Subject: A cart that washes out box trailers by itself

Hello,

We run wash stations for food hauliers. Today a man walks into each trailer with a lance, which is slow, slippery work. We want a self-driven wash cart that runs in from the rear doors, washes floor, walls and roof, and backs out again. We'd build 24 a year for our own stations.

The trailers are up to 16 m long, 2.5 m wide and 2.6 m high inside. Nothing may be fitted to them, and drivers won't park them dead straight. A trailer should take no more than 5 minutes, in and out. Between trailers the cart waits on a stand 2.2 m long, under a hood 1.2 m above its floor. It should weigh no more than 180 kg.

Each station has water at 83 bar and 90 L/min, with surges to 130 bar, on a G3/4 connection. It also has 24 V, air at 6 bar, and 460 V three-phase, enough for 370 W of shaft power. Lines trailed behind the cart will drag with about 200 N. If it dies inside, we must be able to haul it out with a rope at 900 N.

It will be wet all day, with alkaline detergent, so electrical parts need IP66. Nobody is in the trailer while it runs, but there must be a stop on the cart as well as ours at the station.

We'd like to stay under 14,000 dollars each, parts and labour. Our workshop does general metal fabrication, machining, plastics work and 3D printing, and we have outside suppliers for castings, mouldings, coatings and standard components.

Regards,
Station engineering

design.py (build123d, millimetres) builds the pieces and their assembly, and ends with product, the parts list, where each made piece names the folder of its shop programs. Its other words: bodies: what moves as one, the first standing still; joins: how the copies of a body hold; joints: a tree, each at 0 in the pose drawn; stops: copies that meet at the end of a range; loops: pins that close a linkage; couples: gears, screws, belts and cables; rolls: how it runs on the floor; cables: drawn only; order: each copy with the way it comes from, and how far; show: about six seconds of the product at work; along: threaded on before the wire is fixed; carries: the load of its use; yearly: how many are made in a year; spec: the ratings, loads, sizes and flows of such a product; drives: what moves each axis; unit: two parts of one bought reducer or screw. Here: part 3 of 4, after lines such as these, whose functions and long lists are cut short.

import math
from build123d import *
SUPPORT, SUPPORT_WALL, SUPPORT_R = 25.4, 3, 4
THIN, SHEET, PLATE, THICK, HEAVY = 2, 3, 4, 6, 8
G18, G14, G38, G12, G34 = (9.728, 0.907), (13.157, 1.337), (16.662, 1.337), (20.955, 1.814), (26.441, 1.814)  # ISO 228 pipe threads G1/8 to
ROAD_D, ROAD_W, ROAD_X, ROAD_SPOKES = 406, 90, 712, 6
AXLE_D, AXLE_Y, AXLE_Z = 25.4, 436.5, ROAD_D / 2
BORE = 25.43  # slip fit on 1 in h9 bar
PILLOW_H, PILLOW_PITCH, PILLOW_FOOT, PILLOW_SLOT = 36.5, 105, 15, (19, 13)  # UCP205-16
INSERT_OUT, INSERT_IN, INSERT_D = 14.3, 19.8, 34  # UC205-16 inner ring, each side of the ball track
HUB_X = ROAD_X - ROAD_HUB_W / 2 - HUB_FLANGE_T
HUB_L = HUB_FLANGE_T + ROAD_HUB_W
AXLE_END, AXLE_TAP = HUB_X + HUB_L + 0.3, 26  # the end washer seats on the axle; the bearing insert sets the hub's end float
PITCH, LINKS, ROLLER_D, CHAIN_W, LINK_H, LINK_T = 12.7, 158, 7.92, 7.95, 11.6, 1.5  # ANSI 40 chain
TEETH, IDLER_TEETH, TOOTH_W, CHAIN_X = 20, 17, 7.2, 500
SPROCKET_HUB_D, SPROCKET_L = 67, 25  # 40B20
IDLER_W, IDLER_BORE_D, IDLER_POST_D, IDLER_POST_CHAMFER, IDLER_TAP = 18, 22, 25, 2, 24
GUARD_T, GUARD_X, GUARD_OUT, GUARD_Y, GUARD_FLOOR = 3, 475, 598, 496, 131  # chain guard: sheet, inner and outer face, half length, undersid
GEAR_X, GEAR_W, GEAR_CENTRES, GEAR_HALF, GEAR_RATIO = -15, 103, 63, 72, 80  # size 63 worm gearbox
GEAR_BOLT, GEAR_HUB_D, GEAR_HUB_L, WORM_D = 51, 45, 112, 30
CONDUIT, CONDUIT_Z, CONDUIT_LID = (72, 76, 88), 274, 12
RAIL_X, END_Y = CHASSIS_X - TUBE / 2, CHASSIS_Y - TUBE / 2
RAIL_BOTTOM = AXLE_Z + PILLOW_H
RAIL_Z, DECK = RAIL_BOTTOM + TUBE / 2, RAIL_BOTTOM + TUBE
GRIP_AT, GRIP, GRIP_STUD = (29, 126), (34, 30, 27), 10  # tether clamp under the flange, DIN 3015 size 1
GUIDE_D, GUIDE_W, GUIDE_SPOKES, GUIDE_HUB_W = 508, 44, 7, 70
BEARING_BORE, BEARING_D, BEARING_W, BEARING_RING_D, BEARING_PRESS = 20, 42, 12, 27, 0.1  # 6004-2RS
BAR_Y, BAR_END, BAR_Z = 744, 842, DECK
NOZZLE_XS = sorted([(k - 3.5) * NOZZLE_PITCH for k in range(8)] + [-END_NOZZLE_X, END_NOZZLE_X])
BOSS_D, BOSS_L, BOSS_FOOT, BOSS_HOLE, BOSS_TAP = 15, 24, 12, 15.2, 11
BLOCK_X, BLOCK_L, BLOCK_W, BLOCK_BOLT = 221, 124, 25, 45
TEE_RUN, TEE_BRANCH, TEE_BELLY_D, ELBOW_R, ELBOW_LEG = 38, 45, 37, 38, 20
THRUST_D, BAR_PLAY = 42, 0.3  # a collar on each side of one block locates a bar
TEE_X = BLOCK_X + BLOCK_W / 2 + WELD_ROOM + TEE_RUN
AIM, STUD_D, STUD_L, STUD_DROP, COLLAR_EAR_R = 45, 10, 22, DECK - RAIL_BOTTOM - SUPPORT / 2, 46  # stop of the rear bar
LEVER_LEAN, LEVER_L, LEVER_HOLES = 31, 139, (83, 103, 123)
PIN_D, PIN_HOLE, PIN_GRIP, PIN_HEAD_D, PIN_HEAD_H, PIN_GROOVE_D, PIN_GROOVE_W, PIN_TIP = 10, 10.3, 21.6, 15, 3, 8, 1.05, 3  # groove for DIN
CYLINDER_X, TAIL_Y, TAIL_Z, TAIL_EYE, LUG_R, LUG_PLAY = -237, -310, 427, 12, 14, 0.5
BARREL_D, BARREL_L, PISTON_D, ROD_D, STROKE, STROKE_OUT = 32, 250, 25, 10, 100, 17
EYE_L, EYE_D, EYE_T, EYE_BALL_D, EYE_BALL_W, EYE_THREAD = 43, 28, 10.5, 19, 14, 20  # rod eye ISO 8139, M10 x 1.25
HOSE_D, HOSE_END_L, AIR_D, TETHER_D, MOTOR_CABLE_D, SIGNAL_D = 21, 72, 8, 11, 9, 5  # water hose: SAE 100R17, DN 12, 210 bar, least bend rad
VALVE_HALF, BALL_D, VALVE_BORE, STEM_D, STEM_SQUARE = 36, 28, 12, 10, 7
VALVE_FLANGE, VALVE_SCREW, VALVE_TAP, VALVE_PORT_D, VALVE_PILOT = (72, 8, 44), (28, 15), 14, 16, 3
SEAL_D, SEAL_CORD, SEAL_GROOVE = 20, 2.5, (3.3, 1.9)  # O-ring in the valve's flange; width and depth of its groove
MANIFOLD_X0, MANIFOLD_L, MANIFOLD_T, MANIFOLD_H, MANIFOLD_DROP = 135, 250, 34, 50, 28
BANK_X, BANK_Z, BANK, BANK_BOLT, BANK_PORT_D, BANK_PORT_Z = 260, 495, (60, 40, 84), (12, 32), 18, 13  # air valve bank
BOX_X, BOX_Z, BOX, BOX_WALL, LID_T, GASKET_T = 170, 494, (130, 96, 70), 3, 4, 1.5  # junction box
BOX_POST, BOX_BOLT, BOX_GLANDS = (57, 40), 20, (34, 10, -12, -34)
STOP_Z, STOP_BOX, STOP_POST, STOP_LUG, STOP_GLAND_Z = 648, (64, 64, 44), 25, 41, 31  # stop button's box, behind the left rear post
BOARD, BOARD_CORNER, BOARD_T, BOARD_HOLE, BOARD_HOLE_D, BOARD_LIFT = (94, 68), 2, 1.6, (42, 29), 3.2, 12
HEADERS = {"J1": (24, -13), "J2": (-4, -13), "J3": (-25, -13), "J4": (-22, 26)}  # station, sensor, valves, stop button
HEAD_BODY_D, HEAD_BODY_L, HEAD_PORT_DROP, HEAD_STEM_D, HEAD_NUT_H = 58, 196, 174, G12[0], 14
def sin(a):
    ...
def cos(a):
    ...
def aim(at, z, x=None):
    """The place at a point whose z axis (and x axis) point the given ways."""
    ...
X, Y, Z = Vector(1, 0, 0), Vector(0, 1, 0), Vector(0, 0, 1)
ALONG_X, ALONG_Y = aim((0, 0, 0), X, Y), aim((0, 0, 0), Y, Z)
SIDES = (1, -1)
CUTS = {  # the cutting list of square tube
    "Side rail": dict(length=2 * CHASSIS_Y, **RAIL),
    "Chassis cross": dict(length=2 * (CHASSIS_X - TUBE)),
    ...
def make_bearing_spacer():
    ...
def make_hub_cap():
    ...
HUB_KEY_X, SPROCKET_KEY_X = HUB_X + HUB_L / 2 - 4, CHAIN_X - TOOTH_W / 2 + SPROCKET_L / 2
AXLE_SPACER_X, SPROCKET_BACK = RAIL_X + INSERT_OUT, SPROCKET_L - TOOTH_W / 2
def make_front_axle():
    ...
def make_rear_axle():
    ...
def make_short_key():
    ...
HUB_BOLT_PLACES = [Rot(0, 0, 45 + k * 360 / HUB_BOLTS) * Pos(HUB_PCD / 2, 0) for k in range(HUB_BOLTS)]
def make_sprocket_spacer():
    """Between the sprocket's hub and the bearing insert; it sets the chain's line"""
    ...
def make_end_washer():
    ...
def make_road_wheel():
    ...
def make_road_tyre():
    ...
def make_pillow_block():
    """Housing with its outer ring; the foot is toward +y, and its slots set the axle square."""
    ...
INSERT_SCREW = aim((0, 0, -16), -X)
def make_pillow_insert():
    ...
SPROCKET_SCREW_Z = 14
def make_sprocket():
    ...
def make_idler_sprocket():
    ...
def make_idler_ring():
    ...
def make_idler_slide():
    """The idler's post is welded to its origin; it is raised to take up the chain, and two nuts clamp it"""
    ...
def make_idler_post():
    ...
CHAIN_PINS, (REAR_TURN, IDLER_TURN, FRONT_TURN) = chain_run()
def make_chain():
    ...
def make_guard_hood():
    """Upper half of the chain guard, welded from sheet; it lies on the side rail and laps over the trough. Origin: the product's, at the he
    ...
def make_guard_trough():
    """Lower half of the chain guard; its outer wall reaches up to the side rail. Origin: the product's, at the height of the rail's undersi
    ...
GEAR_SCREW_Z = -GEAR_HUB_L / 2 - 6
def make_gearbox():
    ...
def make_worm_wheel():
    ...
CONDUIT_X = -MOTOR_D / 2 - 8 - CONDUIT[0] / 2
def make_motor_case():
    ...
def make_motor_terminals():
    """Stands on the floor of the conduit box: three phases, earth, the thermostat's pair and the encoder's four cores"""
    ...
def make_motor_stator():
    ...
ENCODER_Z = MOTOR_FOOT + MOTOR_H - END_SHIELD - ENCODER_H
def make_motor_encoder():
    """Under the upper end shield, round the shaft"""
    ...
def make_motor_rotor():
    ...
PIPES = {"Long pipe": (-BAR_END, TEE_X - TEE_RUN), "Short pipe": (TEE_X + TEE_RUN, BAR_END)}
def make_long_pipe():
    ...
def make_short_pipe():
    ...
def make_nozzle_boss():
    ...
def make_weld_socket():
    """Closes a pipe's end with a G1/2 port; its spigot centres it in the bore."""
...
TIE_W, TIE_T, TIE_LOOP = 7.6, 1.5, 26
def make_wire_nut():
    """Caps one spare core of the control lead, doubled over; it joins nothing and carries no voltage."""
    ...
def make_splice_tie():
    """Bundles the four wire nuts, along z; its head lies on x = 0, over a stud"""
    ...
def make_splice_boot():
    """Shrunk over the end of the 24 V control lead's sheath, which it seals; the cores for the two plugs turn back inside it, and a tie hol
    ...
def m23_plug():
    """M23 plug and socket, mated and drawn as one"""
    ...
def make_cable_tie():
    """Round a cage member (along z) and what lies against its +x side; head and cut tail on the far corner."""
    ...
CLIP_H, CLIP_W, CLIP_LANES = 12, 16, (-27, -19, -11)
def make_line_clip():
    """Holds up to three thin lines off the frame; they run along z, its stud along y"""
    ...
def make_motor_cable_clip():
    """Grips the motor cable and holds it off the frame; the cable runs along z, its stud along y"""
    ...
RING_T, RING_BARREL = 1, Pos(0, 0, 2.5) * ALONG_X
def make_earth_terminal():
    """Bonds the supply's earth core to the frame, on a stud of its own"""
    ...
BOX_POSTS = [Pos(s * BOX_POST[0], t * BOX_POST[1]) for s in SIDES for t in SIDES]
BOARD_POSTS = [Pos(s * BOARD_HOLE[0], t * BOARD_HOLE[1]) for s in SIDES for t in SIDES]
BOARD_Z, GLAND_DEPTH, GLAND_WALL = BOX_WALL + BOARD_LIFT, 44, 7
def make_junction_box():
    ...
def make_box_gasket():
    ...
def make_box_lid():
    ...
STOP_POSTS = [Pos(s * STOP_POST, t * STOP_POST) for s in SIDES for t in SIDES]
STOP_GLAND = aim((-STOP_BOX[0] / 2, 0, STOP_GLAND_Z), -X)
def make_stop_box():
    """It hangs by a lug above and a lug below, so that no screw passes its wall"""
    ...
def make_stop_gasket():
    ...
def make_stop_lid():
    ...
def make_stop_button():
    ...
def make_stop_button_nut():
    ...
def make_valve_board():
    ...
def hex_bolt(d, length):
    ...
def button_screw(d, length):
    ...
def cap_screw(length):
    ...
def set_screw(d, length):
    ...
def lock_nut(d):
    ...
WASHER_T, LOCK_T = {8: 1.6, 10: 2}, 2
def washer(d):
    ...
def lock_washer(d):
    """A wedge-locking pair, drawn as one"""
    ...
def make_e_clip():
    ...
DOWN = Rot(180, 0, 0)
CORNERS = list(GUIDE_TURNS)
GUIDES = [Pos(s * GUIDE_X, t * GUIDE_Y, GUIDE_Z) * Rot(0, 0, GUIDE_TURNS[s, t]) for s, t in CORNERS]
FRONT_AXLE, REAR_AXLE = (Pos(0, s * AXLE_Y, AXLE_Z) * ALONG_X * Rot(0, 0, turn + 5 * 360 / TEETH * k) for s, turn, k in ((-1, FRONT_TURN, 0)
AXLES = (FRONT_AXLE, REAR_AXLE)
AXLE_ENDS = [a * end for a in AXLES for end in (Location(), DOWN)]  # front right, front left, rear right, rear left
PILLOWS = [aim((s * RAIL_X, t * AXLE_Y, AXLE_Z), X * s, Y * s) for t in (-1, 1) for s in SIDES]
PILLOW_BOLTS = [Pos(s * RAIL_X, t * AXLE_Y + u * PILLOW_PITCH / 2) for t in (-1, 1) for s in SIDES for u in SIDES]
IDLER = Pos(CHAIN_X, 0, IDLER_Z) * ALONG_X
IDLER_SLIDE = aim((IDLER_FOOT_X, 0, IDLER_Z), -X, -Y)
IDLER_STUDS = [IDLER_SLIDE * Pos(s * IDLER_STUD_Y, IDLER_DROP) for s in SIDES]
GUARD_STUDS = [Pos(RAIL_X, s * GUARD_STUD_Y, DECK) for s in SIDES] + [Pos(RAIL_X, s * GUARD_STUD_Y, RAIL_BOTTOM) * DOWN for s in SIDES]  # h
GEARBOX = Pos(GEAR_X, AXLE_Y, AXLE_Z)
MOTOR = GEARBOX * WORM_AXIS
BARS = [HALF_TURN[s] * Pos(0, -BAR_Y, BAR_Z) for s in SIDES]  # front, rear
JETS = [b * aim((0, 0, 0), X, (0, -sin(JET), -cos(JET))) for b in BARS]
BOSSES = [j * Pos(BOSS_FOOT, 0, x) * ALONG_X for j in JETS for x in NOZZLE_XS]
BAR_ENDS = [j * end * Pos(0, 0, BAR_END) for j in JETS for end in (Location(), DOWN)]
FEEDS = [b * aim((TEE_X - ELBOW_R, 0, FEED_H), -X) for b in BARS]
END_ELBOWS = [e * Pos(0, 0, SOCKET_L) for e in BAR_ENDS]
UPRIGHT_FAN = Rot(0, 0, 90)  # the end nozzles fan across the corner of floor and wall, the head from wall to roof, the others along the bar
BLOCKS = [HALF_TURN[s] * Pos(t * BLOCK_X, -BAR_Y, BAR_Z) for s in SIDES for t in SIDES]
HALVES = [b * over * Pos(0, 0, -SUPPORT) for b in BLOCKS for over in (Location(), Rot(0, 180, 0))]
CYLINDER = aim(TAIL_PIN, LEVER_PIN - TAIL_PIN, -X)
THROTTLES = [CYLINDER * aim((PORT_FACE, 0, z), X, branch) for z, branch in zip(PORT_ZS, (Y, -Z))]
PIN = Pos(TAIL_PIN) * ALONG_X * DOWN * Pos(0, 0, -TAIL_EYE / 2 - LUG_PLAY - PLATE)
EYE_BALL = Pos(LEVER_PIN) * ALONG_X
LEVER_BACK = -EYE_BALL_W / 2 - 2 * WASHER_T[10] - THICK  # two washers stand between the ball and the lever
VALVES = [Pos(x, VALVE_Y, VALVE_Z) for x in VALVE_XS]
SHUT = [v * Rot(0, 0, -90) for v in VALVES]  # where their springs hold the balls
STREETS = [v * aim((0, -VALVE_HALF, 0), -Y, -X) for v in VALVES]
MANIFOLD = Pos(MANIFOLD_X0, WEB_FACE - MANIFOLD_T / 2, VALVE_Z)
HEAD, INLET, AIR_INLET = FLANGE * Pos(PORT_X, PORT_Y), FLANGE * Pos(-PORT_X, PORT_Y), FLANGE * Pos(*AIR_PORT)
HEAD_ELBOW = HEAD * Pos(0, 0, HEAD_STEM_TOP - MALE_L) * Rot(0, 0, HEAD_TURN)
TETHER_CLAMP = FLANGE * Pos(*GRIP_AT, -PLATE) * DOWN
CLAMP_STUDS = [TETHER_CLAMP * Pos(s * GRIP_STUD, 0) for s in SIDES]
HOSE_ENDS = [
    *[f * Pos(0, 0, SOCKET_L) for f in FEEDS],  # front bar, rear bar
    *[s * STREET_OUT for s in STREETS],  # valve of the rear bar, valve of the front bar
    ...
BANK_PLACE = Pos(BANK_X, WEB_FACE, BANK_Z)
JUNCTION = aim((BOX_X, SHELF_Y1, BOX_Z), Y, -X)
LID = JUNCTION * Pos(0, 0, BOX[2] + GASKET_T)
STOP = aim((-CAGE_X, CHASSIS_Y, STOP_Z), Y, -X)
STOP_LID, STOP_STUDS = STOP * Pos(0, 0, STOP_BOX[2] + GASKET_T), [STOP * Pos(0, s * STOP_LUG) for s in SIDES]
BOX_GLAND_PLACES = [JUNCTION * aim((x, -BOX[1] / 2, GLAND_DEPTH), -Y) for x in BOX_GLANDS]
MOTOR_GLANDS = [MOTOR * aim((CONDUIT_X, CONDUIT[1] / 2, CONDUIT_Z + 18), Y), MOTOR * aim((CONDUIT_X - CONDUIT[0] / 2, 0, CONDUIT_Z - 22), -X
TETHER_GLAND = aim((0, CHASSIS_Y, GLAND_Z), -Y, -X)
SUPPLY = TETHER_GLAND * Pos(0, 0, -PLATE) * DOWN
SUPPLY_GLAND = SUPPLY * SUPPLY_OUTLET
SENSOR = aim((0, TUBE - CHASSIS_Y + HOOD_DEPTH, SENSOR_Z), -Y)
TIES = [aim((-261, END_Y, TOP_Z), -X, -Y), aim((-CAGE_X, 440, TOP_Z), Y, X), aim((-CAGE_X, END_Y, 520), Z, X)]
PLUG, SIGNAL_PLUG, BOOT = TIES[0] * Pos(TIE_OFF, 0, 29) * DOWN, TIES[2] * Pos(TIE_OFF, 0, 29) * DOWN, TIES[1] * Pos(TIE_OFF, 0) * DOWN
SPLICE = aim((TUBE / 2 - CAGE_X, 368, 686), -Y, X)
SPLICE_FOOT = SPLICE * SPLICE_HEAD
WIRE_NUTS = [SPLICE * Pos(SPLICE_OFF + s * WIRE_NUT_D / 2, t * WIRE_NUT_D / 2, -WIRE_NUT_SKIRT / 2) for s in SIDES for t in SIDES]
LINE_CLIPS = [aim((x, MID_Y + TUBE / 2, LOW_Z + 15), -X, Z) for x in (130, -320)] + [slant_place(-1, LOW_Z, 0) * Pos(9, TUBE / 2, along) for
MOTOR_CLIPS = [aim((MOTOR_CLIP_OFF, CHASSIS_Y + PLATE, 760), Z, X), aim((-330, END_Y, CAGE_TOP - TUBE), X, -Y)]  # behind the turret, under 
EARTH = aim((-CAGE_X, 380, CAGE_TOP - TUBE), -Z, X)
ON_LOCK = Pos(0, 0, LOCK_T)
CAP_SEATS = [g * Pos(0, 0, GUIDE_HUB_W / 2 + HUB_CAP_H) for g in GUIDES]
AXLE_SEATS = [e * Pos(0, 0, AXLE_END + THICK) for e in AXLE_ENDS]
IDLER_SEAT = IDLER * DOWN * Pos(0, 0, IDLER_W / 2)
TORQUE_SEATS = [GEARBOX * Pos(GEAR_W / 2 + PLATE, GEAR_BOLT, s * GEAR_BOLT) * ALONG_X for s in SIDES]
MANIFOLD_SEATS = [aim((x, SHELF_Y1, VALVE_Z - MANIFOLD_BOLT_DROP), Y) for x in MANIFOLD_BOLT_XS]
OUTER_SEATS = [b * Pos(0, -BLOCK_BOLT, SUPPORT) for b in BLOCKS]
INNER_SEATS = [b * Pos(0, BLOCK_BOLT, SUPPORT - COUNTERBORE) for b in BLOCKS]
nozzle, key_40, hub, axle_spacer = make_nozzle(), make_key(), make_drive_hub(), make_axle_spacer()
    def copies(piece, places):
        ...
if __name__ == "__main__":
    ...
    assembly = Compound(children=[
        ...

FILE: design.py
        *copies(make_bearing_spacer(), [g * Pos(0, 0, BEARING_W - GUIDE_HUB_W / 2) for g in GUIDES]),  # Bearing spacer
        *copies(make_hub_cap(), [g * Pos(0, 0, GUIDE_HUB_W / 2) for g in GUIDES]),  # Hub cap
        *copies(button_screw(8, 30), [p * ON_LOCK for p in CAP_SEATS]),  # Hub cap screw

        FRONT_AXLE * make_front_axle(),  # Front axle-1
        REAR_AXLE * make_rear_axle(),  # Rear axle-1
        *copies(key_40, [*[e * Pos(0, 0, HUB_KEY_X) for e in AXLE_ENDS], REAR_AXLE * Pos(0, 0, GEAR_X)]),  # Key
        *copies(make_short_key(), [a * Pos(0, 0, SPROCKET_KEY_X) for a in AXLES]),  # Short key
        *copies(make_sprocket(), [a * Pos(0, 0, CHAIN_X) for a in AXLES]),  # Sprocket
        *copies(make_sprocket_spacer(), [a * Pos(0, 0, CHAIN_X + SPROCKET_BACK) for a in AXLES]),  # Sprocket spacer
        *copies(set_screw(6, 10), [p * ALONG_Y * Pos(0, 0, AXLE_D / 2 + 10) for p in [*[a * Pos(0, 0, CHAIN_X + SPROCKET_SCREW_Z) for a in AXLES], REAR_AXLE * Pos(0, 0, GEAR_X + GEAR_SCREW_Z)]]),  # Hub set screw
        *copies(make_pillow_block(), PILLOWS),  # Pillow block
        *copies(make_pillow_insert(), [e * Pos(0, 0, RAIL_X) for e in AXLE_ENDS]),  # Pillow insert
        *copies(set_screw(6, 6), [e * Pos(0, 0, RAIL_X) * INSERT_SCREW * Pos(0, 0, AXLE_D / 2 + 6) for e in AXLE_ENDS]),  # Insert set screw
        *copies(button_screw(10, 80), [p * Pos(0, 0, DECK) for p in PILLOW_BOLTS]),  # Pillow bolt
        *copies(washer(10), [p * Pos(0, 0, RAIL_BOTTOM - PILLOW_FOOT) * DOWN for p in PILLOW_BOLTS]),  # Pillow washer
        *copies(lock_nut(10), [p * Pos(0, 0, RAIL_BOTTOM - PILLOW_FOOT - WASHER_T[10]) * DOWN for p in PILLOW_BOLTS]),  # Pillow nut
        *copies(axle_spacer, [e * Pos(0, 0, AXLE_SPACER_X) for e in AXLE_ENDS]),  # Axle spacer
        *copies(hub, [e * Pos(0, 0, HUB_X) for e in AXLE_ENDS]),  # Drive hub
        *copies(make_end_washer(), [e * Pos(0, 0, AXLE_END) for e in AXLE_ENDS]),  # End washer
        *copies(hex_bolt(10, 30), [p * ON_LOCK for p in AXLE_SEATS]),  # Axle bolt
        *copies(make_road_wheel(), [e * Pos(0, 0, ROAD_X) for e in AXLE_ENDS]),  # Road wheel
        *copies(make_road_tyre(), [e * Pos(0, 0, ROAD_X) for e in AXLE_ENDS]),  # Road tyre
        *copies(washer(8), [e * Pos(0, 0, HUB_X + HUB_L) * p for e in AXLE_ENDS for p in HUB_BOLT_PLACES]),  # Wheel washer
        *copies(hex_bolt(8, 75), [e * Pos(0, 0, HUB_X) * p * DOWN for e in AXLE_ENDS for p in HUB_BOLT_PLACES]),  # Wheel bolt
        *copies(lock_nut(8), [e * Pos(0, 0, HUB_X + HUB_L + WASHER_T[8]) * p for e in AXLE_ENDS for p in HUB_BOLT_PLACES]),  # Wheel nut
        IDLER_SLIDE * make_idler_slide(),  # Idler slide-1
        IDLER_SLIDE * Pos(0, 0, HEAVY) * make_idler_post(),  # Idler post-1
        *copies(washer(8), [p * Pos(0, 0, HEAVY) for p in IDLER_STUDS]),  # Idler washer
        *copies(lock_nut(8), [p * Pos(0, 0, HEAVY + WASHER_T[8]) for p in IDLER_STUDS]),  # Idler nut
        IDLER * Rot(0, 0, IDLER_TURN) * make_idler_sprocket(),  # Idler sprocket-1
        IDLER * Pos(0, 0, -IDLER_W / 2) * make_idler_ring(),  # Idler ring-1
        IDLER_SEAT * ON_LOCK * hex_bolt(10, 35),  # Idler bolt-1
        Pos(CHAIN_X, 0) * ALONG_X * make_chain(),  # Chain-1
        Pos(0, 0, DECK) * make_guard_hood(),  # Guard hood-1
        Pos(0, 0, RAIL_BOTTOM) * make_guard_trough(),  # Guard trough-1
        *copies(lock_nut(6), [p * Pos(0, 0, GUARD_T) for p in GUARD_STUDS]),  # Guard nut
        GEARBOX * make_gearbox(),  # Gearbox-1
        REAR_AXLE * Pos(0, 0, GEAR_X) * make_worm_wheel(),  # Worm wheel-1
        MOTOR * make_motor_case(),  # Motor case-1
        MOTOR * Pos(CONDUIT_X, 0, CONDUIT_Z - CONDUIT[2] / 2 + 8) * make_motor_terminals(),  # Motor terminals-1
        MOTOR * make_motor_stator(),  # Motor stator-1
        MOTOR * Pos(0, 0, ENCODER_Z) * make_motor_encoder(),  # Motor encoder-1
        MOTOR * make_motor_rotor(),  # Motor rotor-1
        *copies(hex_bolt(8, 20), [p * ON_LOCK for p in TORQUE_SEATS]),  # Torque bolt
        *copies(lock_washer(10), [*AXLE_SEATS, IDLER_SEAT]),  # Large lock washer
        *copies(lock_washer(8), [*CAP_SEATS, *TORQUE_SEATS, *MANIFOLD_SEATS]),  # Small lock washer

        *copies(make_long_pipe(), JETS),  # Long pipe
        *copies(make_short_pipe(), JETS),  # Short pipe
        *copies(make_tee(), [b * aim((TEE_X, 0, 0), X, Z) for b in BARS]),  # Tee
        *copies(make_feed_elbow(), [b * aim((TEE_X, 0, TEE_BRANCH), Z, -X) for b in BARS]),  # Feed elbow
        *copies(make_weld_socket(), BAR_ENDS + FEEDS),  # Weld socket
        *copies(make_nozzle_boss(), BOSSES),  # Nozzle boss
        *copies(make_end_elbow(), END_ELBOWS),  # End elbow
        *copies(nozzle, [*[b * Pos(0, 0, BOSS_L) for b in BOSSES], *[e * END_ELBOW_OUT * UPRIGHT_FAN for e in END_ELBOWS]]),  # Nozzle
        aim((CYLINDER_X + LEVER_BACK, -BAR_Y, BAR_Z), X, (0, sin(LEVER_LEAN), cos(LEVER_LEAN))) * make_lever(),  # Lever-1
        *copies(make_thrust_collar(), [b * aim((s * (BLOCK_W / 2 + BAR_PLAY), 0, 0), X * s) for b in BLOCKS[1::2] for s in SIDES]),  # Thrust collar
        BARS[1] * aim((CYLINDER_X + LEVER_BACK, 0, 0), X, -Z) * make_stop_collar(),  # Stop collar-1
        BLOCKS[3] * aim((-SUPPORT / 2, 0, -STUD_DROP), -X) * make_stop_stud(),  # Stop stud-1
        *copies(make_bearing_half(), HALVES[:4]),  # Bearing half
        *copies(make_clamp_half(), HALVES[4:]),  # Clamp half
        *copies(washer(8), OUTER_SEATS + INNER_SEATS),  # Block washer
        *copies(button_screw(8, 90), [p * Pos(0, 0, WASHER_T[8]) for p in OUTER_SEATS]),  # Outer block bolt
        *copies(button_screw(8, 80), [p * Pos(0, 0, WASHER_T[8]) for p in INNER_SEATS]),  # Inner block bolt
        *copies(lock_nut(8), [b * Pos(0, s * BLOCK_BOLT, RAIL_BOTTOM - BAR_Z) * DOWN for b in BLOCKS for s in SIDES]),  # Block nut
        CYLINDER * make_cylinder_barrel(),  # Cylinder barrel-1
        CYLINDER * make_cylinder_rod(),  # Cylinder rod-1
        *copies(make_throttle(), THROTTLES),  # Throttle
        CYLINDER * Pos(0, 0, PIN_SPAN) * make_rod_eye(),  # Rod eye-1
        EYE_BALL * make_rod_eye_ball(),  # Rod eye ball-1
        EYE_BALL * Pos(0, 0, EYE_BALL_W / 2) * hex_bolt(10, 40),  # Lever bolt-1
        *copies(washer(10), [EYE_BALL * Pos(0, 0, LEVER_BACK + THICK + k * WASHER_T[10]) for k in (0, 1)]),  # Lever washer
        EYE_BALL * Pos(0, 0, LEVER_BACK) * DOWN * lock_nut(10),  # Lever nut-1
        CYLINDER * Pos(0, 0, ROD_END - 5) * nut(ROD_D, 16, 5),  # Rod nut-1
        PIN * make_pin(),  # Pin-1
        PIN * Pos(0, 0, PIN_GRIP + 0.02) * make_e_clip(),  # E-clip-1

        MANIFOLD * make_manifold(),  # Manifold-1
        *copies(make_gallery_plug(), [MANIFOLD * aim((0, 0, 0), -X), MANIFOLD * aim((MANIFOLD_L, 0, 0), X)]),  # Gallery plug
        *copies(hex_bolt(8, 16), [p * ON_LOCK for p in MANIFOLD_SEATS]),  # Manifold bolt
        *copies(make_valve_body(), VALVES),  # Valve body
        *copies(make_valve_seal(), [v * Pos(0, VALVE_BACK - SEAL_GROOVE[1] / 2) * ALONG_Y for v in VALVES]),  # Valve seal
        *copies(cap_screw(20), [v * Pos(0, VALVE_BACK - VALVE_FLANGE[1]) * p * DOWN for v in VALVES for p in VALVE_SCREWS]),  # Valve screw
        *copies(make_valve_ball(), SHUT),  # Valve ball
        *copies(make_valve_actuator(), VALVES),  # Valve actuator
        *copies(make_valve_indicator(), SHUT),  # Valve indicator
        *copies(make_street_elbow(), STREETS),  # Street elbow
        *copies(make_hose_end(), HOSE_ENDS),  # Hose end
        BANK_PLACE * make_air_valve_bank(),  # Air valve bank-1
        *copies(button_screw(4, 12), [BANK_PLACE * p * Pos(0, 0, SHEET) for p in BANK_SCREWS.values()]),  # Bank screw
        HEAD * make_head_body(),  # Head body-1
        HEAD * make_head_rotor(),  # Head rotor-1
        HEAD_ELBOW * make_head_elbow(),  # Head elbow-1
        HEAD_ELBOW * HEAD_OUT * UPRIGHT_FAN * make_head_nozzle(),  # Head nozzle-1
        INLET * make_water_inlet(),  # Water inlet-1
        *copies(make_port_nut(), [HEAD, INLET]),  # Port nut
        AIR_INLET * make_air_inlet(),  # Air inlet-1
        AIR_INLET * Pos(0, 0, -PLATE) * DOWN * make_air_inlet_nut(),  # Air inlet nut-1

        *copies(make_tether_gland(), [TETHER_GLAND, SUPPLY * Pos(0, 0, SUPPLY_L + SUPPLY_PLUG_L)]),  # Tether gland
        SUPPLY * make_supply_socket(),  # Supply socket-1
        SUPPLY * Pos(0, 0, SUPPLY_L) * make_supply_plug(),  # Supply plug-1
        TETHER_CLAMP * make_tether_clamp(),  # Tether clamp-1

        *copies(make_large_gland(), [MOTOR_GLANDS[0], BOX_GLAND_PLACES[0], SUPPLY_GLAND]),  # Large gland
        *copies(make_small_gland(), [MOTOR_GLANDS[1], *BOX_GLAND_PLACES[1:], STOP * STOP_GLAND]),  # Small gland
        SENSOR * make_wall_sensor(),  # Wall sensor-1
        *copies(make_sensor_nut(), [SENSOR * Pos(0, 0, SHEET), SENSOR * DOWN]),  # Sensor nut
        *copies(make_cable_tie(), TIES),  # Cable tie
        PLUG * m23_plug(),  # Valve plug-1
        SIGNAL_PLUG * m23_plug(),  # Signal plug-1
        BOOT * make_splice_boot(),  # Splice boot-1
        SPLICE * make_splice_tie(),  # Splice tie-1
        *copies(make_wire_nut(), WIRE_NUTS),  # Wire nut
        *copies(make_line_clip(), LINE_CLIPS),  # Line clip
        *copies(make_motor_cable_clip(), MOTOR_CLIPS),  # Motor cable clip
        EARTH * make_earth_terminal(),  # Earth terminal-1
        *copies(lock_nut(6), [*[c * ALONG_Y * Pos(0, 0, CLIP_H) for c in LINE_CLIPS], SPLICE_FOOT * Pos(0, 0, 2 * TIE_T), EARTH * Pos(0, 0, RING_T), *[c * Pos(0, 0, GRIP[2]) for c in CLAMP_STUDS], *[c * ALONG_Y * Pos(0, 0, CLIP_H) for c in MOTOR_CLIPS]]),  # Stud nut
        JUNCTION * make_junction_box(),  # Junction box-1
        *copies(button_screw(4, 12), [JUNCTION * Pos(s * BOX_BOLT, 0, -SHEET) * DOWN for s in SIDES]),  # Box screw
        JUNCTION * Pos(0, 0, BOARD_Z) * make_valve_board(),  # Valve board-1
        *copies(button_screw(3, 8), [JUNCTION * Pos(0, 0, BOARD_Z + BOARD_T) * p for p in BOARD_POSTS]),  # Board screw
        JUNCTION * Pos(0, 0, BOX[2]) * make_box_gasket(),  # Box gasket-1
        LID * make_box_lid(),  # Box lid-1
        *copies(button_screw(4, 16), [lid * Pos(0, 0, LID_T) * p for lid, posts in ((LID, BOX_POSTS), (STOP_LID, STOP_POSTS)) for p in posts]),  # Lid screw
        STOP * make_stop_box(),  # Stop box-1
        *copies(lock_nut(4), [p * Pos(0, 0, LID_T) for p in STOP_STUDS]),  # Stop box nut
        STOP * Pos(0, 0, STOP_BOX[2]) * make_stop_gasket(),  # Stop gasket-1
        STOP_LID * make_stop_lid(),  # Stop lid-1
        STOP_LID * Pos(0, 0, LID_T) * make_stop_button(),  # Stop button-1
        STOP_LID * DOWN * make_stop_button_nut(),  # Stop button nut-1
    ])


# ================================================================ product
def named(name, *numbers):
    return [f"{name}-{n}" for n in numbers]


def span(name, first, last):
    return named(name, *range(first, last + 1))


def point(place, x=0, y=0, z=0):
    return [round(v, 2) for v in (place * Pos(x, y, z)).position]


def way(place, sign=1):
    return [round(v * sign, 5) for v in Plane(place).z_dir]


def thread(male, size, z0, z1, on=Location()):
    return {"male": male, "d": size[0], "pitch": size[1], "from": point(on, z=z0), "to": point(on, z=z1)}


def made(name, material="stainless steel 304", finish="stainless steel", **more):
    return {name: {"folder": name.lower().replace(" ", "_"), "material": material, "finish": finish, **more}}


def bought(what, finish, material, grams, *threads, **more):
    return {"bought": what, "finish": finish, "material": material, "grams": grams, **({"threads": list(threads)} if threads else {}), **more}


def fastener(what):
    return {"bought": what, "finish": "stainless steel", "material": "stainless steel 304"}


M3, M4, M6, M8, M10 = (3, 0.5), (4, 0.7), (6, 1), (8, 1.25), (10, 1.5)
M10_FINE, M12_FINE, M16_EXTRA_FINE, M16_FINE, M18_FINE, M20_FINE, M22_FINE, M25_FINE, M30_FINE = (10, 1.25), (12, 1.5), (16, 1), (16, 1.5), (18, 1), (20, 1.5), (22, 1), (25, 1.5), (30, 1.5)
STEEL, SS304, SS316, BLUE = "stainless steel", "stainless steel 304", "stainless steel 316", "#141c9c paint"
GEARMOTOR = "washdown gear motor 370 W 460 V 1750 rpm IP66 with thermostat, 24 V encoder and self-locking worm gearbox 80:1, hollow shaft 1 in"
GUIDE_WHEEL, ROAD_WHEEL = "spoked wheel 20 x 1.75 in with rubber tyre, bearing seats 42", "spoked wheel 16 x 3.5 in with flat-free rubber tyre, 4 bolts on 70"
PILLOW, IDLER_UNIT = "stainless pillow block bearing UCP205-16, sealed", "idler sprocket ANSI 40, 17 teeth, with sealed ball bearing"
AIR_CYLINDER, BALL_VALVE = "stainless air cylinder, bore 25, stroke 100, 10 bar", "manifold-mounted ball valve DN 12, 200 bar, with spring-return air actuator"
ROTARY_HEAD, ENCLOSURE = "rotary wash head 200 bar, water-driven, 20 rpm", "junction box 130 x 96 x 75 IP66 with lid and gasket"
STOP_BUTTON, STOP_ENCLOSURE = "emergency stop button 22 mm, 2 NC, 24 V 3 A, IP66", "push-button box 64 x 64 x 50 IP66 with lid and gasket"
ROD_EYE = "stainless rod eye ISO 8139 M10 x 1.25 with ball, PTFE-lined"

PIECES = {}
for name in [*CUTS, "Crush sleeve", "Post cap", "Arm cap", "Strut doubler", "Strut", "Ledge", "Outrigger web", "Gusset", "Rear gusset", "Turret", "Valve shelf", "Sensor hood", "Torque plate", "Cylinder lug",
             "Idler foot", "Idler slide", "Idler post", "Spindle", "Bearing spacer", "Hub cap", "Front axle", "Rear axle", "Drive hub", "Axle spacer", "Sprocket spacer", "End washer", "Lever", "Thrust collar", "Stop collar", "Stop stud", "Pin"]:
    PIECES |= made(name)
for name in [*PIPES, "Nozzle boss", "Weld socket", "Manifold"]:
    PIECES |= made(name, SS316)
for name in ("Bearing half", "Clamp half"):
    PIECES |= made(name, "acetal (POM)", "#2c2f36 plastic")
for name in ("Guard hood", "Guard trough"):
    PIECES |= made(name, "PP", "black plastic")
PIECES |= made("Valve board", "FR4", "green plastic")
PIECES |= {
    "Guide wheel": bought(GUIDE_WHEEL, "#25272c plastic", "PP-GF30", 1150),  # takes up no water, so the bearing seats stay tight
    "Guide tyre": bought(GUIDE_WHEEL, "#2e3036 rubber", "rubber", 1100),
    "Bearing inner ring": {"bought": "BEARING 6004", "finish": STEEL, "material": "stainless steel 420"},
    "Bearing outer ring": {"bought": "BEARING 6004", "finish": STEEL, "material": "stainless steel 420"},
    "Road wheel": bought(ROAD_WHEEL, "black plastic", "PA6-GF30", 1300),
    "Road tyre": bought(ROAD_WHEEL, "black rubber", "rubber", 1900),
    "Key": bought("parallel key 1/4 x 1/4 in x 40", STEEL, SS304, 12),
    "Short key": bought("parallel key 1/4 x 1/4 in x 22", STEEL, SS304, 7),
    "Sprocket": bought("sprocket ANSI 40B20, bore 1 in with keyway", STEEL, SS304, 520, thread(False, M6, SPROCKET_HUB_D / 2, BORE / 2, Pos(0, 0, SPROCKET_SCREW_Z) * ALONG_Y)),
    "Idler sprocket": bought(IDLER_UNIT, STEEL, SS304, 210),
    "Idler ring": bought(IDLER_UNIT, STEEL, "stainless steel 420", 40),
    "Chain": bought(f"hardened stainless roller chain ANSI 40, {LINKS} links with joining link, working load 2.6 kN", STEEL, "stainless steel 420", 1250),
    "Pillow block": bought(PILLOW, STEEL, SS304, 680),
    "Pillow insert": bought(PILLOW, STEEL, "stainless steel 420", 110, thread(False, M6, INSERT_D / 2, BORE / 2, INSERT_SCREW)),
    "Gearbox": bought(GEARMOTOR, "#1c1c1e paint", "aluminium A380", 4200, *[thread(False, M8, GEAR_W / 2, GEAR_W / 2 - 18, Pos(0, GEAR_BOLT, s * GEAR_BOLT) * ALONG_X) for s in SIDES]),
    "Worm wheel": bought(GEARMOTOR, "bronze", "phosphor bronze", 1900, thread(False, M6, GEAR_HUB_D / 2, BORE / 2, Pos(0, 0, GEAR_SCREW_Z) * ALONG_Y)),
    "Motor case": bought(GEARMOTOR, "chrome", SS304, 4600, thread(False, M16_FINE, CONDUIT[1] / 2, CONDUIT[1] / 2 - 8, Pos(CONDUIT_X, 0, CONDUIT_Z + 18) * ALONG_Y),
                         thread(False, M12_FINE, -CONDUIT[0] / 2, 8 - CONDUIT[0] / 2, Pos(CONDUIT_X, 0, CONDUIT_Z - 22) * ALONG_X)),
    "Motor terminals": bought(GEARMOTOR, "brass", "brass C360", 60),  # brass studs in an insulating block
    "Motor stator": bought(GEARMOTOR, "copper", "copper", 4400),  # windings and laminations as one
    "Motor encoder": bought(GEARMOTOR, "black plastic", "PBT-GF30", 70),
    "Motor rotor": bought(GEARMOTOR, "steel", "steel C45", 2900),
    "Tee": bought("weld tee DN 25, 33.7 x 2.6", STEEL, SS316, 240),
    "Feed elbow": bought("weld elbow 90 degrees DN 25, 33.7 x 2.6", STEEL, SS316, 160),
    "End elbow": bought("adjustable street elbow 45 degrees G1/2 to G1/8 with lock nut, 200 bar", STEEL, SS316, 90, thread(True, G12, 0, -MALE_L), thread(False, G18, 0, -12, END_ELBOW_OUT)),
    "Street elbow": bought("adjustable street elbow 45 degrees G1/2 with lock nut, 200 bar", STEEL, SS316, 120, thread(True, G12, 0, -MALE_L), thread(False, G12, 0, -14, STREET_OUT)),
    "Nozzle": bought("flat fan nozzle 1/8 BSPT, 65 degrees, 0.9 orifice, 4.5 L/min at 83 bar", STEEL, SS316, 12, thread(True, G18, 0, -NOZZLE_THREAD)),
    "Head nozzle": bought("flat jet nozzle 1/4 BSPT, 80 degrees, 2.0 orifice, 22 L/min at 83 bar", STEEL, SS316, 20, thread(True, G14, 0, -HEAD_NOZZLE_THREAD)),
    "Hose end": bought("crimped hose end G1/2, 200 bar", "zinc steel", "mild steel S235", 170, thread(True, G12, 0, -MALE_L)),
    "Cylinder barrel": bought(AIR_CYLINDER, STEEL, SS304, 480, *[thread(False, G18, PORT_FACE, PORT_FACE - 7, Pos(0, 0, z) * ALONG_X) for z in PORT_ZS]),
    "Throttle": bought("two-way air throttle G1/8, banjo for 6 mm tube", "zinc steel", "brass C360", 25, thread(True, G18, 0, -6)),
    "Cylinder rod": bought(AIR_CYLINDER, "chrome", SS304, 170, thread(True, M10_FINE, ROD_END - 8, ROD_END + 15)),
    "Rod eye": bought(ROD_EYE, STEEL, SS304, 65, thread(False, M10_FINE, -EYE_L, EYE_THREAD - EYE_L)),
    "Rod eye ball": bought(ROD_EYE, STEEL, "stainless steel 420", 16),
    "Gallery plug": bought("plug G3/8 with bonded seal", STEEL, SS316, 24, thread(True, G38, 0, -10)),
    "Valve body": bought(BALL_VALVE, STEEL, SS316, 740, thread(False, G12, -VALVE_HALF, 14 - VALVE_HALF, ALONG_Y)),
    "Valve seal": {"bought": f"ORING {SEAL_D}x{SEAL_CORD}", "finish": "black rubber", "material": "rubber EPDM"},
    "Valve ball": bought(BALL_VALVE, STEEL, SS316, 140),
    "Valve actuator": bought(BALL_VALVE, BLUE, "aluminium A380", 950),
    "Valve indicator": bought(BALL_VALVE, "#1c1cb0 plastic", "PA6", 25),
    "Air valve bank": bought("solenoid valve bank, two 3/2 and one 5/3 with exhaust centre, four coils 24 V 2 W each, IP66 and IP67", "black plastic", "aluminium 6061-T6", 380, *[thread(False, M4, 0, -12, p) for p in BANK_SCREWS.values()]),
    "Head body": bought(ROTARY_HEAD, STEEL, SS316, 1900, thread(True, M30_FINE, -PLATE, HEAD_NUT_H + 2), thread(False, G12, HEAD_BODY_D / 2 + 14, HEAD_BODY_D / 2, Pos(0, 0, -HEAD_PORT_DROP) * ALONG_X)),
    "Head rotor": bought(ROTARY_HEAD, STEEL, SS316, 280, thread(True, G12, HEAD_STEM_TOP - MALE_L, HEAD_STEM_TOP)),
    "Head elbow": bought("elbow 45 degrees G1/2 to G1/4, 200 bar", STEEL, SS316, 260, thread(False, G12, 0, MALE_L + 2), thread(False, G14, 0, -11, HEAD_OUT)),
    "Water inlet": bought("bulkhead tee G3/4 to G1/2 with strainer, 200 bar", STEEL, SS316, 480, thread(True, M30_FINE, -PLATE, INLET_TOP), thread(False, G12, -INLET_L, 14 - INLET_L),
                          thread(False, G34, INLET_PORT_L, INLET_PORT_L - 16, INLET_PORT)),
    "Port nut": bought("bulkhead nut M30 x 1.5", STEEL, SS316, 45, thread(False, M30_FINE, 0, HEAD_NUT_H)),
    "Air inlet": bought("push-in bulkhead elbow for 8 mm tube, M16 x 1", "zinc steel", "brass C360", 70, thread(True, M16_EXTRA_FINE, 0, -26)),
    "Air inlet nut": bought("bulkhead nut M16 x 1", "zinc steel", "brass C360", 8, thread(False, M16_EXTRA_FINE, 0, 6)),
    "Tether gland": bought("stainless cable gland M20 with strain relief", STEEL, SS316, 45, thread(True, M20_FINE, 0, -14)),
    "Tether clamp": bought("cable clamp DIN 3015 size 1 for 11 mm, ribbed, with cover plate", "black plastic", "PP", 40),
    "Supply socket": bought("power inlet socket, 19 poles, 500 V 10 A, keyed, in a housing with outlets M20 and M16, IP66 and IP67", "chrome", "brass C360", 240, thread(False, M20_FINE, 0, 12),
                            thread(True, M25_FINE, SUPPLY_L - SUPPLY_THREAD, SUPPLY_L), thread(False, M16_FINE, 0, -OUTLET_THREAD, SUPPLY_OUTLET)),
    "Supply plug": bought("power plug, 19 poles, 500 V 10 A, keyed, IP66 and IP67", "chrome", "brass C360", 130, thread(False, M25_FINE, -10, 0), thread(False, M20_FINE, SUPPLY_PLUG_L, SUPPLY_PLUG_L - 15)),
    "Large gland": {"bought": "GLAND M16", "finish": "light grey plastic"},
    "Small gland": {"bought": "GLAND M12", "finish": "light grey plastic"},
    "Wall sensor": bought("ultrasonic sensor M18, 24 V 30 mA, IP69K", STEEL, SS316, 60, thread(True, M18_FINE, -10, 56)),
    "Sensor nut": bought("sensor nut M18 x 1", STEEL, SS316, 7, thread(False, M18_FINE, 0, 4)),
    "Cable tie": bought("cable tie 7.6 x 370", "black plastic", "PA6", 4, flexible=True),  # one strap round member and cable, drawn as two loops
    "Valve plug": bought("M23 plug and socket, 9 poles, keyed, IP66 and IP67", "chrome", "brass C360", 120),
    "Signal plug": bought("M23 plug and socket, 6 poles, keyed, IP66 and IP67", "chrome", "brass C360", 120),
    "Splice boot": bought("adhesive-lined heat-shrink breakout boot", "black rubber", "rubber EPDM", 10),
    "Splice tie": bought("cable tie 7.6 x 200 with mounting head for M6", "black plastic", "PA6", 4, flexible=True),
    "Wire nut": bought("gel-filled wire nut 600 V", "#e0502a plastic", "PP", 3),
    "Earth terminal": bought("crimp ring terminal M6, 1.5 mm2, tinned", "zinc steel", "copper", 2),
    "Earth stud": bought("weld stud ISO 13918 M6 x 12", STEEL, SS304, 3, thread(True, M6, 0, 12)),
    "Guard stud": bought("weld stud ISO 13918 M6 x 12", STEEL, SS304, 3, thread(True, M6, 0, 12)),
    "Clip stud": bought("weld stud ISO 13918 M6 x 20", STEEL, SS304, 4, thread(True, M6, 0, 20)),
    "Clamp stud": bought("weld stud ISO 13918 M6 x 40", STEEL, SS304, 8, thread(True, M6, 0, 40)),
    "Idler stud": bought("weld stud ISO 13918 M8 x 25", STEEL, SS304, 9, thread(True, M8, 0, 25)),
    "Stop box stud": bought("weld stud ISO 13918 M4 x 12", STEEL, SS304, 1, thread(True, M4, 0, 12)),
    "Line clip": bought("split tube clamp for three 6 mm lines, one M6 hole", "black plastic", "PP", 6),  # its two halves as one
    "Motor cable clip": bought("split clamp for one 9 mm line, one M6 hole", "black plastic", "PP", 6),  # its two halves as one
    "Large lock washer": bought("wedge-locking washer pair M10", STEEL, SS316, 2),
    "Small lock washer": bought("wedge-locking washer pair M8", STEEL, SS316, 1),
    "Junction box": bought(ENCLOSURE, "light grey plastic", "PC", 220, *[thread(False, M4, BOX[2], BOX[2] - 14, p) for p in BOX_POSTS], *[thread(False, M3, BOARD_Z, BOX_WALL, p) for p in BOARD_POSTS],
                           *[thread(False, M4, 0, BOARD_Z - 4, Pos(s * BOX_BOLT, 0)) for s in SIDES],
                           *[thread(False, size, -BOX[1] / 2, GLAND_WALL - BOX[1] / 2, Pos(x, 0, GLAND_DEPTH) * ALONG_Y) for x, size in zip(BOX_GLANDS, (M16_FINE, M12_FINE, M12_FINE, M12_FINE))]),
    "Box gasket": bought(ENCLOSURE, "black rubber", "rubber EPDM", 4),
    "Box lid": bought(ENCLOSURE, "light grey plastic", "PC", 58),
    "Stop box": bought(STOP_ENCLOSURE, "light grey plastic", "PC", 75, *[thread(False, M4, STOP_BOX[2], STOP_BOX[2] - 14, p) for p in STOP_POSTS], thread(False, M12_FINE, 0, -GLAND_WALL, STOP_GLAND)),
    "Stop gasket": bought(STOP_ENCLOSURE, "black rubber", "rubber EPDM", 2),
    "Stop lid": bought(STOP_ENCLOSURE, "yellow plastic", "PC", 18),
    "Stop button": bought(STOP_BUTTON, "red plastic", "PA6", 45, thread(True, M22_FINE, 0, -14)),  # its mushroom is drawn fixed
    "Stop button nut": bought("panel nut M22 x 1", "black plastic", "PA6", 3, thread(False, M22_FINE, 0, 6)),
    **{name: fastener(what) for name, what in {
        "Hub cap screw": "ISO7380 M8x30", "Hub set screw": "ISO4026 M6x10", "Insert set screw": "ISO4026 M6x6", "Pillow bolt": "ISO7380 M10x80", "Pillow washer": "ISO7089 M10",
        "Pillow nut": "ISO7040 M10", "Axle bolt": "ISO4017 M10x30", "Wheel washer": "ISO7089 M8", "Wheel bolt": "ISO4017 M8x75", "Wheel nut": "ISO7040 M8", "Idler bolt": "ISO4017 M10x35",
        "Torque bolt": "ISO4017 M8x20", "Outer block bolt": "ISO7380 M8x90", "Inner block bolt": "ISO7380 M8x80", "Block washer": "ISO7089 M8", "Block nut": "ISO7040 M8", "Rod nut": "ISO4035 M10x1.25",
        "E-clip": "DIN6799 8", "Manifold bolt": "ISO4017 M8x16", "Bank screw": "ISO7380 M4x12", "Stud nut": "ISO7040 M6", "Box screw": "ISO7380 M4x12", "Board screw": "ISO7380 M3x8", "Lid screw": "ISO7380 M4x16",
        "Idler washer": "ISO7089 M8", "Idler nut": "ISO7040 M8", "Lever bolt": "ISO4017 M10x40", "Lever washer": "ISO7089 M10", "Lever nut": "ISO7040 M10", "Valve screw": "ISO4762 M6x20", "Stop box nut": "ISO10511 M4", "Guard nut": "ISO7040 M6"}.items()},
}


def axle_body(k):
    """k: 0 for the front axle, 1 for the rear."""
    ends = (2 * k + 1, 2 * k + 2)
    return [("Front axle-1", "Rear axle-1")[k], *named("Short key", k + 1), *named("Sprocket", k + 1), *named("Sprocket spacer", k + 1), *named("Hub set screw", k + 1), *[copy for name in ("Wheel washer", "Wheel bolt", "Wheel nut") for copy in span(name, 8 * k + 1, 8 * k + 8)],
            *[copy for name in ("Key", "Pillow insert", "Insert set screw", "Axle spacer", "Drive hub", "End washer", "Large lock washer", "Axle bolt", "Road wheel", "Road tyre") for copy in named(name, *ends)]]


PER_BAR = len(NOZZLE_XS)


def bar_body(k):
    """k: 0 for the front bar, 1 for the rear."""
    row, ends = range(PER_BAR * k + 1, PER_BAR * (k + 1) + 1), (2 * k + 1, 2 * k + 2)
    return [*[f"{name}-{k + 1}" for name in ("Long pipe", "Short pipe", "Tee", "Feed elbow", "Hose end")], *named("Weld socket", *ends, 5 + k), *named("Nozzle boss", *row),
            *named("Thrust collar", *ends), *named("End elbow", *ends), *named("Nozzle", *row, *[2 * PER_BAR + n for n in ends])]


GUIDE_NAMES = [f"{'front' if t < 0 else 'rear'} {'right' if s > 0 else 'left'} guide" for s, t in CORNERS]
VALVE_NAMES = ("rear bar valve", "front bar valve")
BODIES = {
    "frame": ["Side rail-1"],
    "front axle": axle_body(0),
    "rear axle": [*axle_body(1), "Key-5", "Worm wheel-1", "Hub set screw-3"],
    "idler": ["Idler sprocket-1"],
    "motor rotor": ["Motor rotor-1"],
    **{name: [f"Guide wheel-{k}", f"Guide tyre-{k}", *named("Bearing outer ring", 2 * k - 1, 2 * k)] for k, name in enumerate(GUIDE_NAMES, 1)},
    "front bar": [*bar_body(0), "Lever-1", "Rod eye ball-1", "Lever bolt-1", *named("Lever washer", 1, 2), "Lever nut-1"],
    "rear bar": [*bar_body(1), "Stop collar-1"],
    "cylinder": ["Cylinder barrel-1", *named("Throttle", 1, 2)],
    "rod": ["Cylinder rod-1", "Rod eye-1", "Rod nut-1"],
    "head": ["Head rotor-1", "Head elbow-1", "Head nozzle-1"],
    **{name: [f"Valve ball-{k}", f"Valve indicator-{k}"] for k, name in enumerate(VALVE_NAMES, 1)},
}

# The order of assembly is written together with the joins. Seams are TIG, blended and passivated; the studs are stud-welded.
# Pipe threads take sealant, and set screws and wheel bolts thread locker; neither is listed as a join
# The block bolts are tightened to 3 N m.
JOINS = []


def put(copies, source, travel=80, **more):
    return {"put": [copies] if isinstance(copies, str) else copies, "from": [round(v, 5) for v in source], "travel": travel, **more}


def weld(copy, onto, source, travel=80):
    JOINS.extend([copy, other, "weld"] for other in onto)
    return put(copy, source, travel)


def each(name, places, first=1, sign=1, travel=80):
    """One step for each copy, from along its own z."""
    return [put(f"{name}-{n}", way(place, sign), travel) for n, place in enumerate(places, first)]


def frame_steps():
    steps = [{"put": ["Chassis cross-1"]}]
    steps += [weld(f"Side rail-{n}", ["Chassis cross-1"], X * s) for n, s in enumerate(SIDES, 1)]
    steps += [{"group": "rear cross", "steps": [{"put": ["Chassis cross-2"]}, weld("Torque plate-1", ["Chassis cross-2"], X, 560)]}, put("@rear cross", Z, 180)]
    JOINS.extend(["Chassis cross-2", rail, "weld"] for rail in named("Side rail", 1, 2))
    steps += [weld(f"Crush sleeve-{n}", [f"Side rail-{1 + (n - 1) // 2 % 2}"], Z) for n in range(1, 9)]
    steps += [weld("Idler foot-1", ["Side rail-1"], -X), *[weld(f"Idler stud-{n}", ["Idler foot-1"], -X, 30) for n in (1, 2)]]
    steps += [weld(f"Guard stud-{n}", ["Side rail-1"], Z if n < 3 else -Z, 30) for n in range(1, 5)]
    for n in (1, 2):
        steps += [weld(f"Front post-{n}", ["Chassis cross-1"], Z), weld(f"Post cap-{n}", [f"Front post-{n}"], Z),
                  weld(f"Rear post-{n}", ["Chassis cross-2"], Z), weld(f"Post cap-{n + 4}", [f"Rear post-{n}"], Z),
                  weld(f"Cage side-{n}", [f"Rear post-{n}"], -Y), weld(f"Cage side-{n + 2}", [f"Rear post-{n}"], -Y),
                  weld(f"Middle post-{n}", named("Cage side", n, n + 2), -Y), weld(f"Post cap-{n + 2}", [f"Middle post-{n}"], Z), weld(f"Post cap-{n + 6}", [f"Middle post-{n}"], -Z)]
    steps += [weld("Nose cross-1", [*named("Front post", 1, 2), "Chassis cross-1"], -Y), weld("Sensor hood-1", ["Nose cross-1"], Y), weld("Nose cross-2", named("Front post", 1, 2), Z),
              weld("Cage cross-1", named("Middle post", 1, 2), -Y), weld("Cage cross-2", named("Middle post", 1, 2), Z), weld("Cage cross-3", named("Rear post", 1, 2), Z),
              weld("Cage side-5", ["Middle post-1", "Rear post-1"], X), weld("Valve shelf-1", ["Cage side-5"], -Z, 30), weld("Turret-1", ["Cage cross-3"], Y)]
    for n, (s, rail) in enumerate(zip(SIDES, ("Right sloping rail-1", "Left sloping rail-1")), 1):
        steps += [weld(f"Lower rail-{n}", [f"Front post-{n}", f"Middle post-{n}"], X * s), weld(rail, [f"Front post-{n}", f"Middle post-{n}"], Z)]
    steps += [weld("Sloping cross-1", ["Right sloping rail-1", "Left sloping rail-1"], Z), *[weld(f"Cylinder lug-{n}", ["Sloping cross-1"], -Z) for n in (1, 2)]]
    for n, s in enumerate(SIDES, 1):
        struts, doublers = (named(name, 2 * n - 1, 2 * n) for name in ("Strut", "Strut doubler"))
        steps += [*[weld(doubler, [f"Side rail-{n}"], X * s) for doubler in doublers], *[weld(strut, [doubler], X * s) for strut, doubler in zip(struts, doublers)],
                  weld(f"Outrigger web-{n}", struts + doublers, X * s - Z), weld(f"Ledge-{n}", struts, Z),
                  weld(f"Guide arm-{n}", [*struts, f"Ledge-{n}"], Z)]
    for n, (s, t) in enumerate(CORNERS, 1):
        arm = [f"Guide arm-{1 if s > 0 else 2}"]
        steps += [weld(f"Spindle-{n}", arm, Z), weld(f"Arm cap-{n}", arm, Y * t)]
    steps += [weld(f"Bar support-{n}", [f"Chassis cross-{(n + 1) // 2}"], Y * (-1 if n < 3 else 1)) for n in range(1, 5)]
    for n in (1, 2):
        steps += [weld(f"Gusset-{n}", [f"Bar support-{n}", "Chassis cross-1", "Nose cross-1"], -Y), weld(f"Rear gusset-{n}", [f"Bar support-{n + 2}", "Chassis cross-2"], Y),
                  weld(f"Clip stud-{n}", ["Cage cross-1"], Y, 30), weld(f"Clip stud-{n + 2}", ["Lower rail-2"], -Z, 30)]
    for n in (1, 2):
        steps += [weld(f"Clamp stud-{n}", ["Turret-1"], -Z, 50), weld(f"Stop box stud-{n}", ["Rear post-2"], Y, 30)]
    steps += [weld("Earth stud-1", ["Cage side-4"], -Z, 30), weld("Clip stud-7", ["Turret-1"], Y, 30), weld("Clip stud-8", ["Cage cross-3"], -Z, 30)]
    return steps + [weld("Stop stud-1", ["Bar support-4"], X), weld("Clip stud-5", ["Cage cross-3"], Y, 30), weld("Clip stud-6", ["Cage side-4"], X, 30)]


def bar_steps(k):
    n, along = k + 1, X * SIDES[k]
    steps = [{"put": [f"Long pipe-{n}"]}]
    steps += [weld(copy, [f"Long pipe-{n}"], -along, 700) for copy in (*named("Thrust collar", 2 * n - 1, 2 * n), ("Lever-1", "Stop collar-1")[k])]
    steps += [weld(f"Tee-{n}", [f"Long pipe-{n}"], along), weld(f"Short pipe-{n}", [f"Tee-{n}"], along), weld(f"Feed elbow-{n}", [f"Tee-{n}"], Z), weld(f"Weld socket-{5 + k}", [f"Feed elbow-{n}"], -along),
              weld(f"Weld socket-{2 * n - 1}", [f"Short pipe-{n}"], along), weld(f"Weld socket-{2 * n}", [f"Long pipe-{n}"], -along)]
    row = BOSSES[PER_BAR * k:PER_BAR * n]
    steps += [weld(f"Nozzle boss-{PER_BAR * k + i}", [f"{'Long' if x < TEE_X else 'Short'} pipe-{n}"], way(row[0])) for i, x in enumerate(NOZZLE_XS, 1)]
    steps += [put(span("Nozzle", PER_BAR * k + 1, PER_BAR * n), way(row[0]), 30), *each("End elbow", END_ELBOWS[2 * k:2 * n], 2 * k + 1)]
    return steps + each("Nozzle", [e * END_ELBOW_OUT for e in END_ELBOWS[2 * k:2 * n]], 2 * PER_BAR + 2 * k + 1) + [put(f"Hose end-{n}", -along)]


def axle_steps(k):
    n, keys, screws = k + 1, way(AXLES[k] * ALONG_X), way(AXLES[k] * ALONG_Y)
    steps = [{"put": [("Front axle-1", "Rear axle-1")[k]]}]
    if k:
        steps += [put("Key-5", keys), put(["Gearbox-1", "Worm wheel-1", "Motor case-1", "Motor terminals-1", "Motor stator-1", "Motor encoder-1", "Motor rotor-1"], -X, 820), put("Hub set screw-3", screws)]
    steps += [put(f"Short key-{n}", keys), put(f"Sprocket-{n}", X, 260), put(f"Hub set screw-{n}", screws), put(f"Sprocket spacer-{n}", X, 200)]
    for end, s in zip((2 * n - 1, 2 * n), SIDES):
        steps += [put([f"Pillow block-{end}", f"Pillow insert-{end}"], X * s, 170), put(f"Insert set screw-{end}", way(AXLES[k] * INSERT_SCREW)), put(f"Axle spacer-{end}", X * s, 130), put(f"Key-{end}", keys),
                  put(f"@hub {end}", X * s), put(f"End washer-{end}", X * s), put(f"Large lock washer-{end}", X * s), put(f"Axle bolt-{end}", X * s)]
    return steps


def guide_steps(n):
    low, high = (named("Bearing inner ring", b) + named("Bearing outer ring", b) for b in (2 * n - 1, 2 * n))
    JOINS.extend([pair[1], f"Guide wheel-{n}", "press"] for pair in (low, high))
    wheel = [{"put": [f"Guide wheel-{n}", f"Guide tyre-{n}"]}, put(low, -Z), put(f"Bearing spacer-{n}", Z), put(high, Z)]
    return [{"group": f"guide {n}", "steps": wheel}, put(f"@guide {n}", Z, 90), put(f"Hub cap-{n}", Z), put(f"Small lock washer-{n}", Z), put(f"Hub cap screw-{n}", Z)]


def valve_steps():
    steps = [{"put": ["Manifold-1"]}, put("Gallery plug-1", -X), put("Gallery plug-2", X)]
    for n in (1, 2):
        JOINS.append([f"Valve ball-{n}", f"Valve indicator-{n}", "press"])
        valve = [{"put": [f"Valve {part}-{n}" for part in ("body", "ball", "actuator", "indicator")]}, put(f"Valve seal-{n}", Y, 20)]
        steps += [{"group": f"valve {n}", "steps": valve}, put(f"@valve {n}", -Y), put(span("Valve screw", 4 * n - 3, 4 * n), -Y, 30), put(f"Street elbow-{n}", -Y)]
    return steps


for tie, member_copy, held in zip(span("Cable tie", 1, 3), ("Cage cross-3", "Cage side-4", "Rear post-2"), ("Valve plug-1", "Splice boot-1", "Signal plug-1")):
    JOINS += [[tie, member_copy, "tie"], [tie, held, "tie"]]
JOINS += [["Splice tie-1", wire_nut, "tie"] for wire_nut in span("Wire nut", 1, 4)]
ORDER = [
    *frame_steps(),
    put("Wall sensor-1", Y), put("Sensor nut-1", -Y), put("Sensor nut-2", Y),
    put("Junction box-1", Y, 40), put(named("Box screw", 1, 2), -Y, 30), put("Air valve bank-1", -Y, 40), put(named("Bank screw", 1, 2), Y, 30),
    {"group": "valves", "steps": valve_steps()}, put("@valves", -Z, 420), put(named("Small lock washer", 7, 8), Y, 30), put(named("Manifold bolt", 1, 2), Y, 30), *each("Hose end", HOSE_ENDS[2:6], 3, travel=200),
    put("Large gland-2", -Z, 20), put(span("Small gland", 2, 4), -Z, 20), put("Valve board-1", Y, 70), put(span("Board screw", 1, 4), Y, 70),
    put(["Box lid-1", "Box gasket-1"], Y, 40), put(span("Lid screw", 1, 4), Y, 30),
    put("Stop box-1", Y, 30), put(named("Stop box nut", 1, 2), Y, 60), put("Small gland-5", X, 20),
    {"group": "stop lid", "steps": [{"put": ["Stop lid-1", "Stop gasket-1"]}, put("Stop button-1", Y), put("Stop button nut-1", -Y)]}, put("@stop lid", Y, 40), put(span("Lid screw", 5, 8), Y, 30),
    *[{"group": f"hub {n}", "steps": [{"put": [f"Drive hub-{n}"]}, put(span("Wheel bolt", 4 * n - 3, 4 * n), -X * s, 90)]} for n, s in enumerate(SIDES * 2, 1)],
    *[step for k, name in enumerate(("front", "rear")) for step in ({"group": f"{name} axle", "steps": axle_steps(k)}, put(f"@{name} axle", -Z, 450))],
    put(span("Pillow bolt", 1, 8), Z, 90), put(span("Pillow washer", 1, 8), -Z), put(span("Pillow nut", 1, 8), -Z), put(named("Small lock washer", 5, 6), X, 30), put(named("Torque bolt", 1, 2), X, 30),
    {"group": "idler slide", "steps": [{"put": ["Idler slide-1"]}, weld("Idler post-1", ["Idler slide-1"], -X)]}, put("@idler slide", -X, 40), put(named("Idler washer", 1, 2), -X, 30), put(named("Idler nut", 1, 2), -X, 30),
    put(["Idler sprocket-1", "Idler ring-1"], -X, 30), put("Large lock washer-5", -X, 30), put("Idler bolt-1", -X, 45), {"put": ["Chain-1"], "in_place": "threaded"},  # laid on open and closed by its joining link
    put("Guard trough-1", -Z, 120), put(named("Guard nut", 3, 4), -Z, 30), put("Guard hood-1", Z, 140), put(named("Guard nut", 1, 2), Z, 30),
    *[step for n, s in enumerate(SIDES * 2, 1) for step in (put([f"Road wheel-{n}", f"Road tyre-{n}"], X * s, 120), put(span("Wheel washer", 4 * n - 3, 4 * n), X * s), put(span("Wheel nut", 4 * n - 3, 4 * n), X * s))],
    put(named("Bearing half", 1, 3), Z), put(named("Clamp half", 1, 3), Z),
    {"group": "cylinder", "steps": [{"put": ["Cylinder barrel-1", "Cylinder rod-1"]}, put("Rod nut-1", way(CYLINDER)), put(["Rod eye-1", "Rod eye ball-1"], way(CYLINDER))]}, put("@cylinder", way(CYLINDER), 420),
    put("Pin-1", X, 40), put("E-clip-1", -Y, 20), put(named("Throttle", 1, 2), -X, 15),
    *[step for k, name in enumerate(("front", "rear")) for step in ({"group": f"{name} bar", "steps": bar_steps(k)}, put(f"@{name} bar", Z, 60))],
    put(named("Bearing half", 2, 4), Z, 30), put(named("Clamp half", 2, 4), Z, 30), put(span("Block washer", 1, 8), Z, 30), put(span("Outer block bolt", 1, 4), Z, 100), put(span("Inner block bolt", 1, 4), Z, 90), put(span("Block nut", 1, 8), -Z),
    put("Lever washer-1", Z, 30), put("Lever washer-2", Z, 30), put("Lever bolt-1", X, 50), put("Lever nut-1", -X, 30),
    {"put": ["Head body-1", "Head rotor-1"], "from": [0, 0, -1], "travel": 80}, put("Port nut-1", Z), put("Head elbow-1", Z), put("Head nozzle-1", way(HEAD_ELBOW * HEAD_OUT), 20),
    put("Water inlet-1", -Z), put("Port nut-2", Z), put("Air inlet-1", Z), put("Air inlet nut-1", -Z), *each("Hose end", HOSE_ENDS[6:], 7, travel=20),
    {"group": "supply socket", "steps": [{"put": ["Supply socket-1"]}, put("Large gland-3", -Z, 20)]},
    put("@supply socket", Y, 20), put("Tether gland-1", -Y), put("Supply plug-1", Y, 20), put("Tether gland-2", Y, 70), put("Large gland-1", Y, 20), put("Small gland-1", -X, 20),
    put("Tether clamp-1", -Z, 50), put(named("Stud nut", 8, 9), -Z, 30),
    put("Valve plug-1", -Y), put(["Splice boot-1", "Signal plug-1"], X), *[{"put": [tie], "in_place": "tied"} for tie in span("Cable tie", 1, 3)],
    put("Splice tie-1", X, 30), put("Stud nut-6", X, 30), *each("Wire nut", WIRE_NUTS, travel=20),
    put(named("Line clip", 1, 2, 5), Y, 30), put(named("Stud nut", 1, 2, 5), Y, 20), put(named("Line clip", 3, 4), -Z, 280), put(named("Stud nut", 3, 4), -Z, 270),
    put("Motor cable clip-1", Y, 30), put("Stud nut-10", Y, 20), put("Motor cable clip-2", -Z, 30), put("Stud nut-11", -Z, 20),
    put("Earth terminal-1", -Z, 30), put("Stud nut-7", -Z, 20),
    *[step for n in range(1, 5) for step in guide_steps(n)],
]


def mouth(place, z, sign=1, body="frame", x=0, y=0):
    return [body, point(place, x, y, z), way(place, sign)]


def via(x, y, z, *heading):
    return ["frame", [x, y, z], *([list(heading)] if heading else [])]


def hose(a, b, *between, a_body="frame", b_body="frame"):
    """A water hose from one crimped end to another."""
    start, end = HOSE_ENDS[a - 1], HOSE_ENDS[b - 1]
    return {"d": HOSE_D, "finish": "black rubber", "through": [mouth(start, 40, 1, a_body), mouth(start, HOSE_END_L + 5, 1, a_body), *between, mouth(end, HOSE_END_L + 5, -1, b_body), mouth(end, 40, -1, b_body)]}


def line(d, *through, finish="black rubber"):
    return {"d": d, "finish": finish, "through": list(through)}


def header(ref):
    return mouth(JUNCTION * Pos(*HEADERS[ref]), BOARD_Z + BOARD_T + 1, -1)


def into_box(n, ref):
    """Up through a gland of the junction box to a header on its board; the stripped cores are drawn as the cable"""
    gland = BOX_GLAND_PLACES[n]
    return [mouth(gland, 28, -1), mouth(gland, -GLAND_WALL - 1, -1), header(ref)]


def outlet(n):
    """Out of a front port of the air valve bank."""
    port = BANK_PLACE * aim((BANK_OUTLETS[n][0], -BANK[1], BANK_OUTLETS[n][1]), -Y)
    return [mouth(port, -8), mouth(port, 2)]
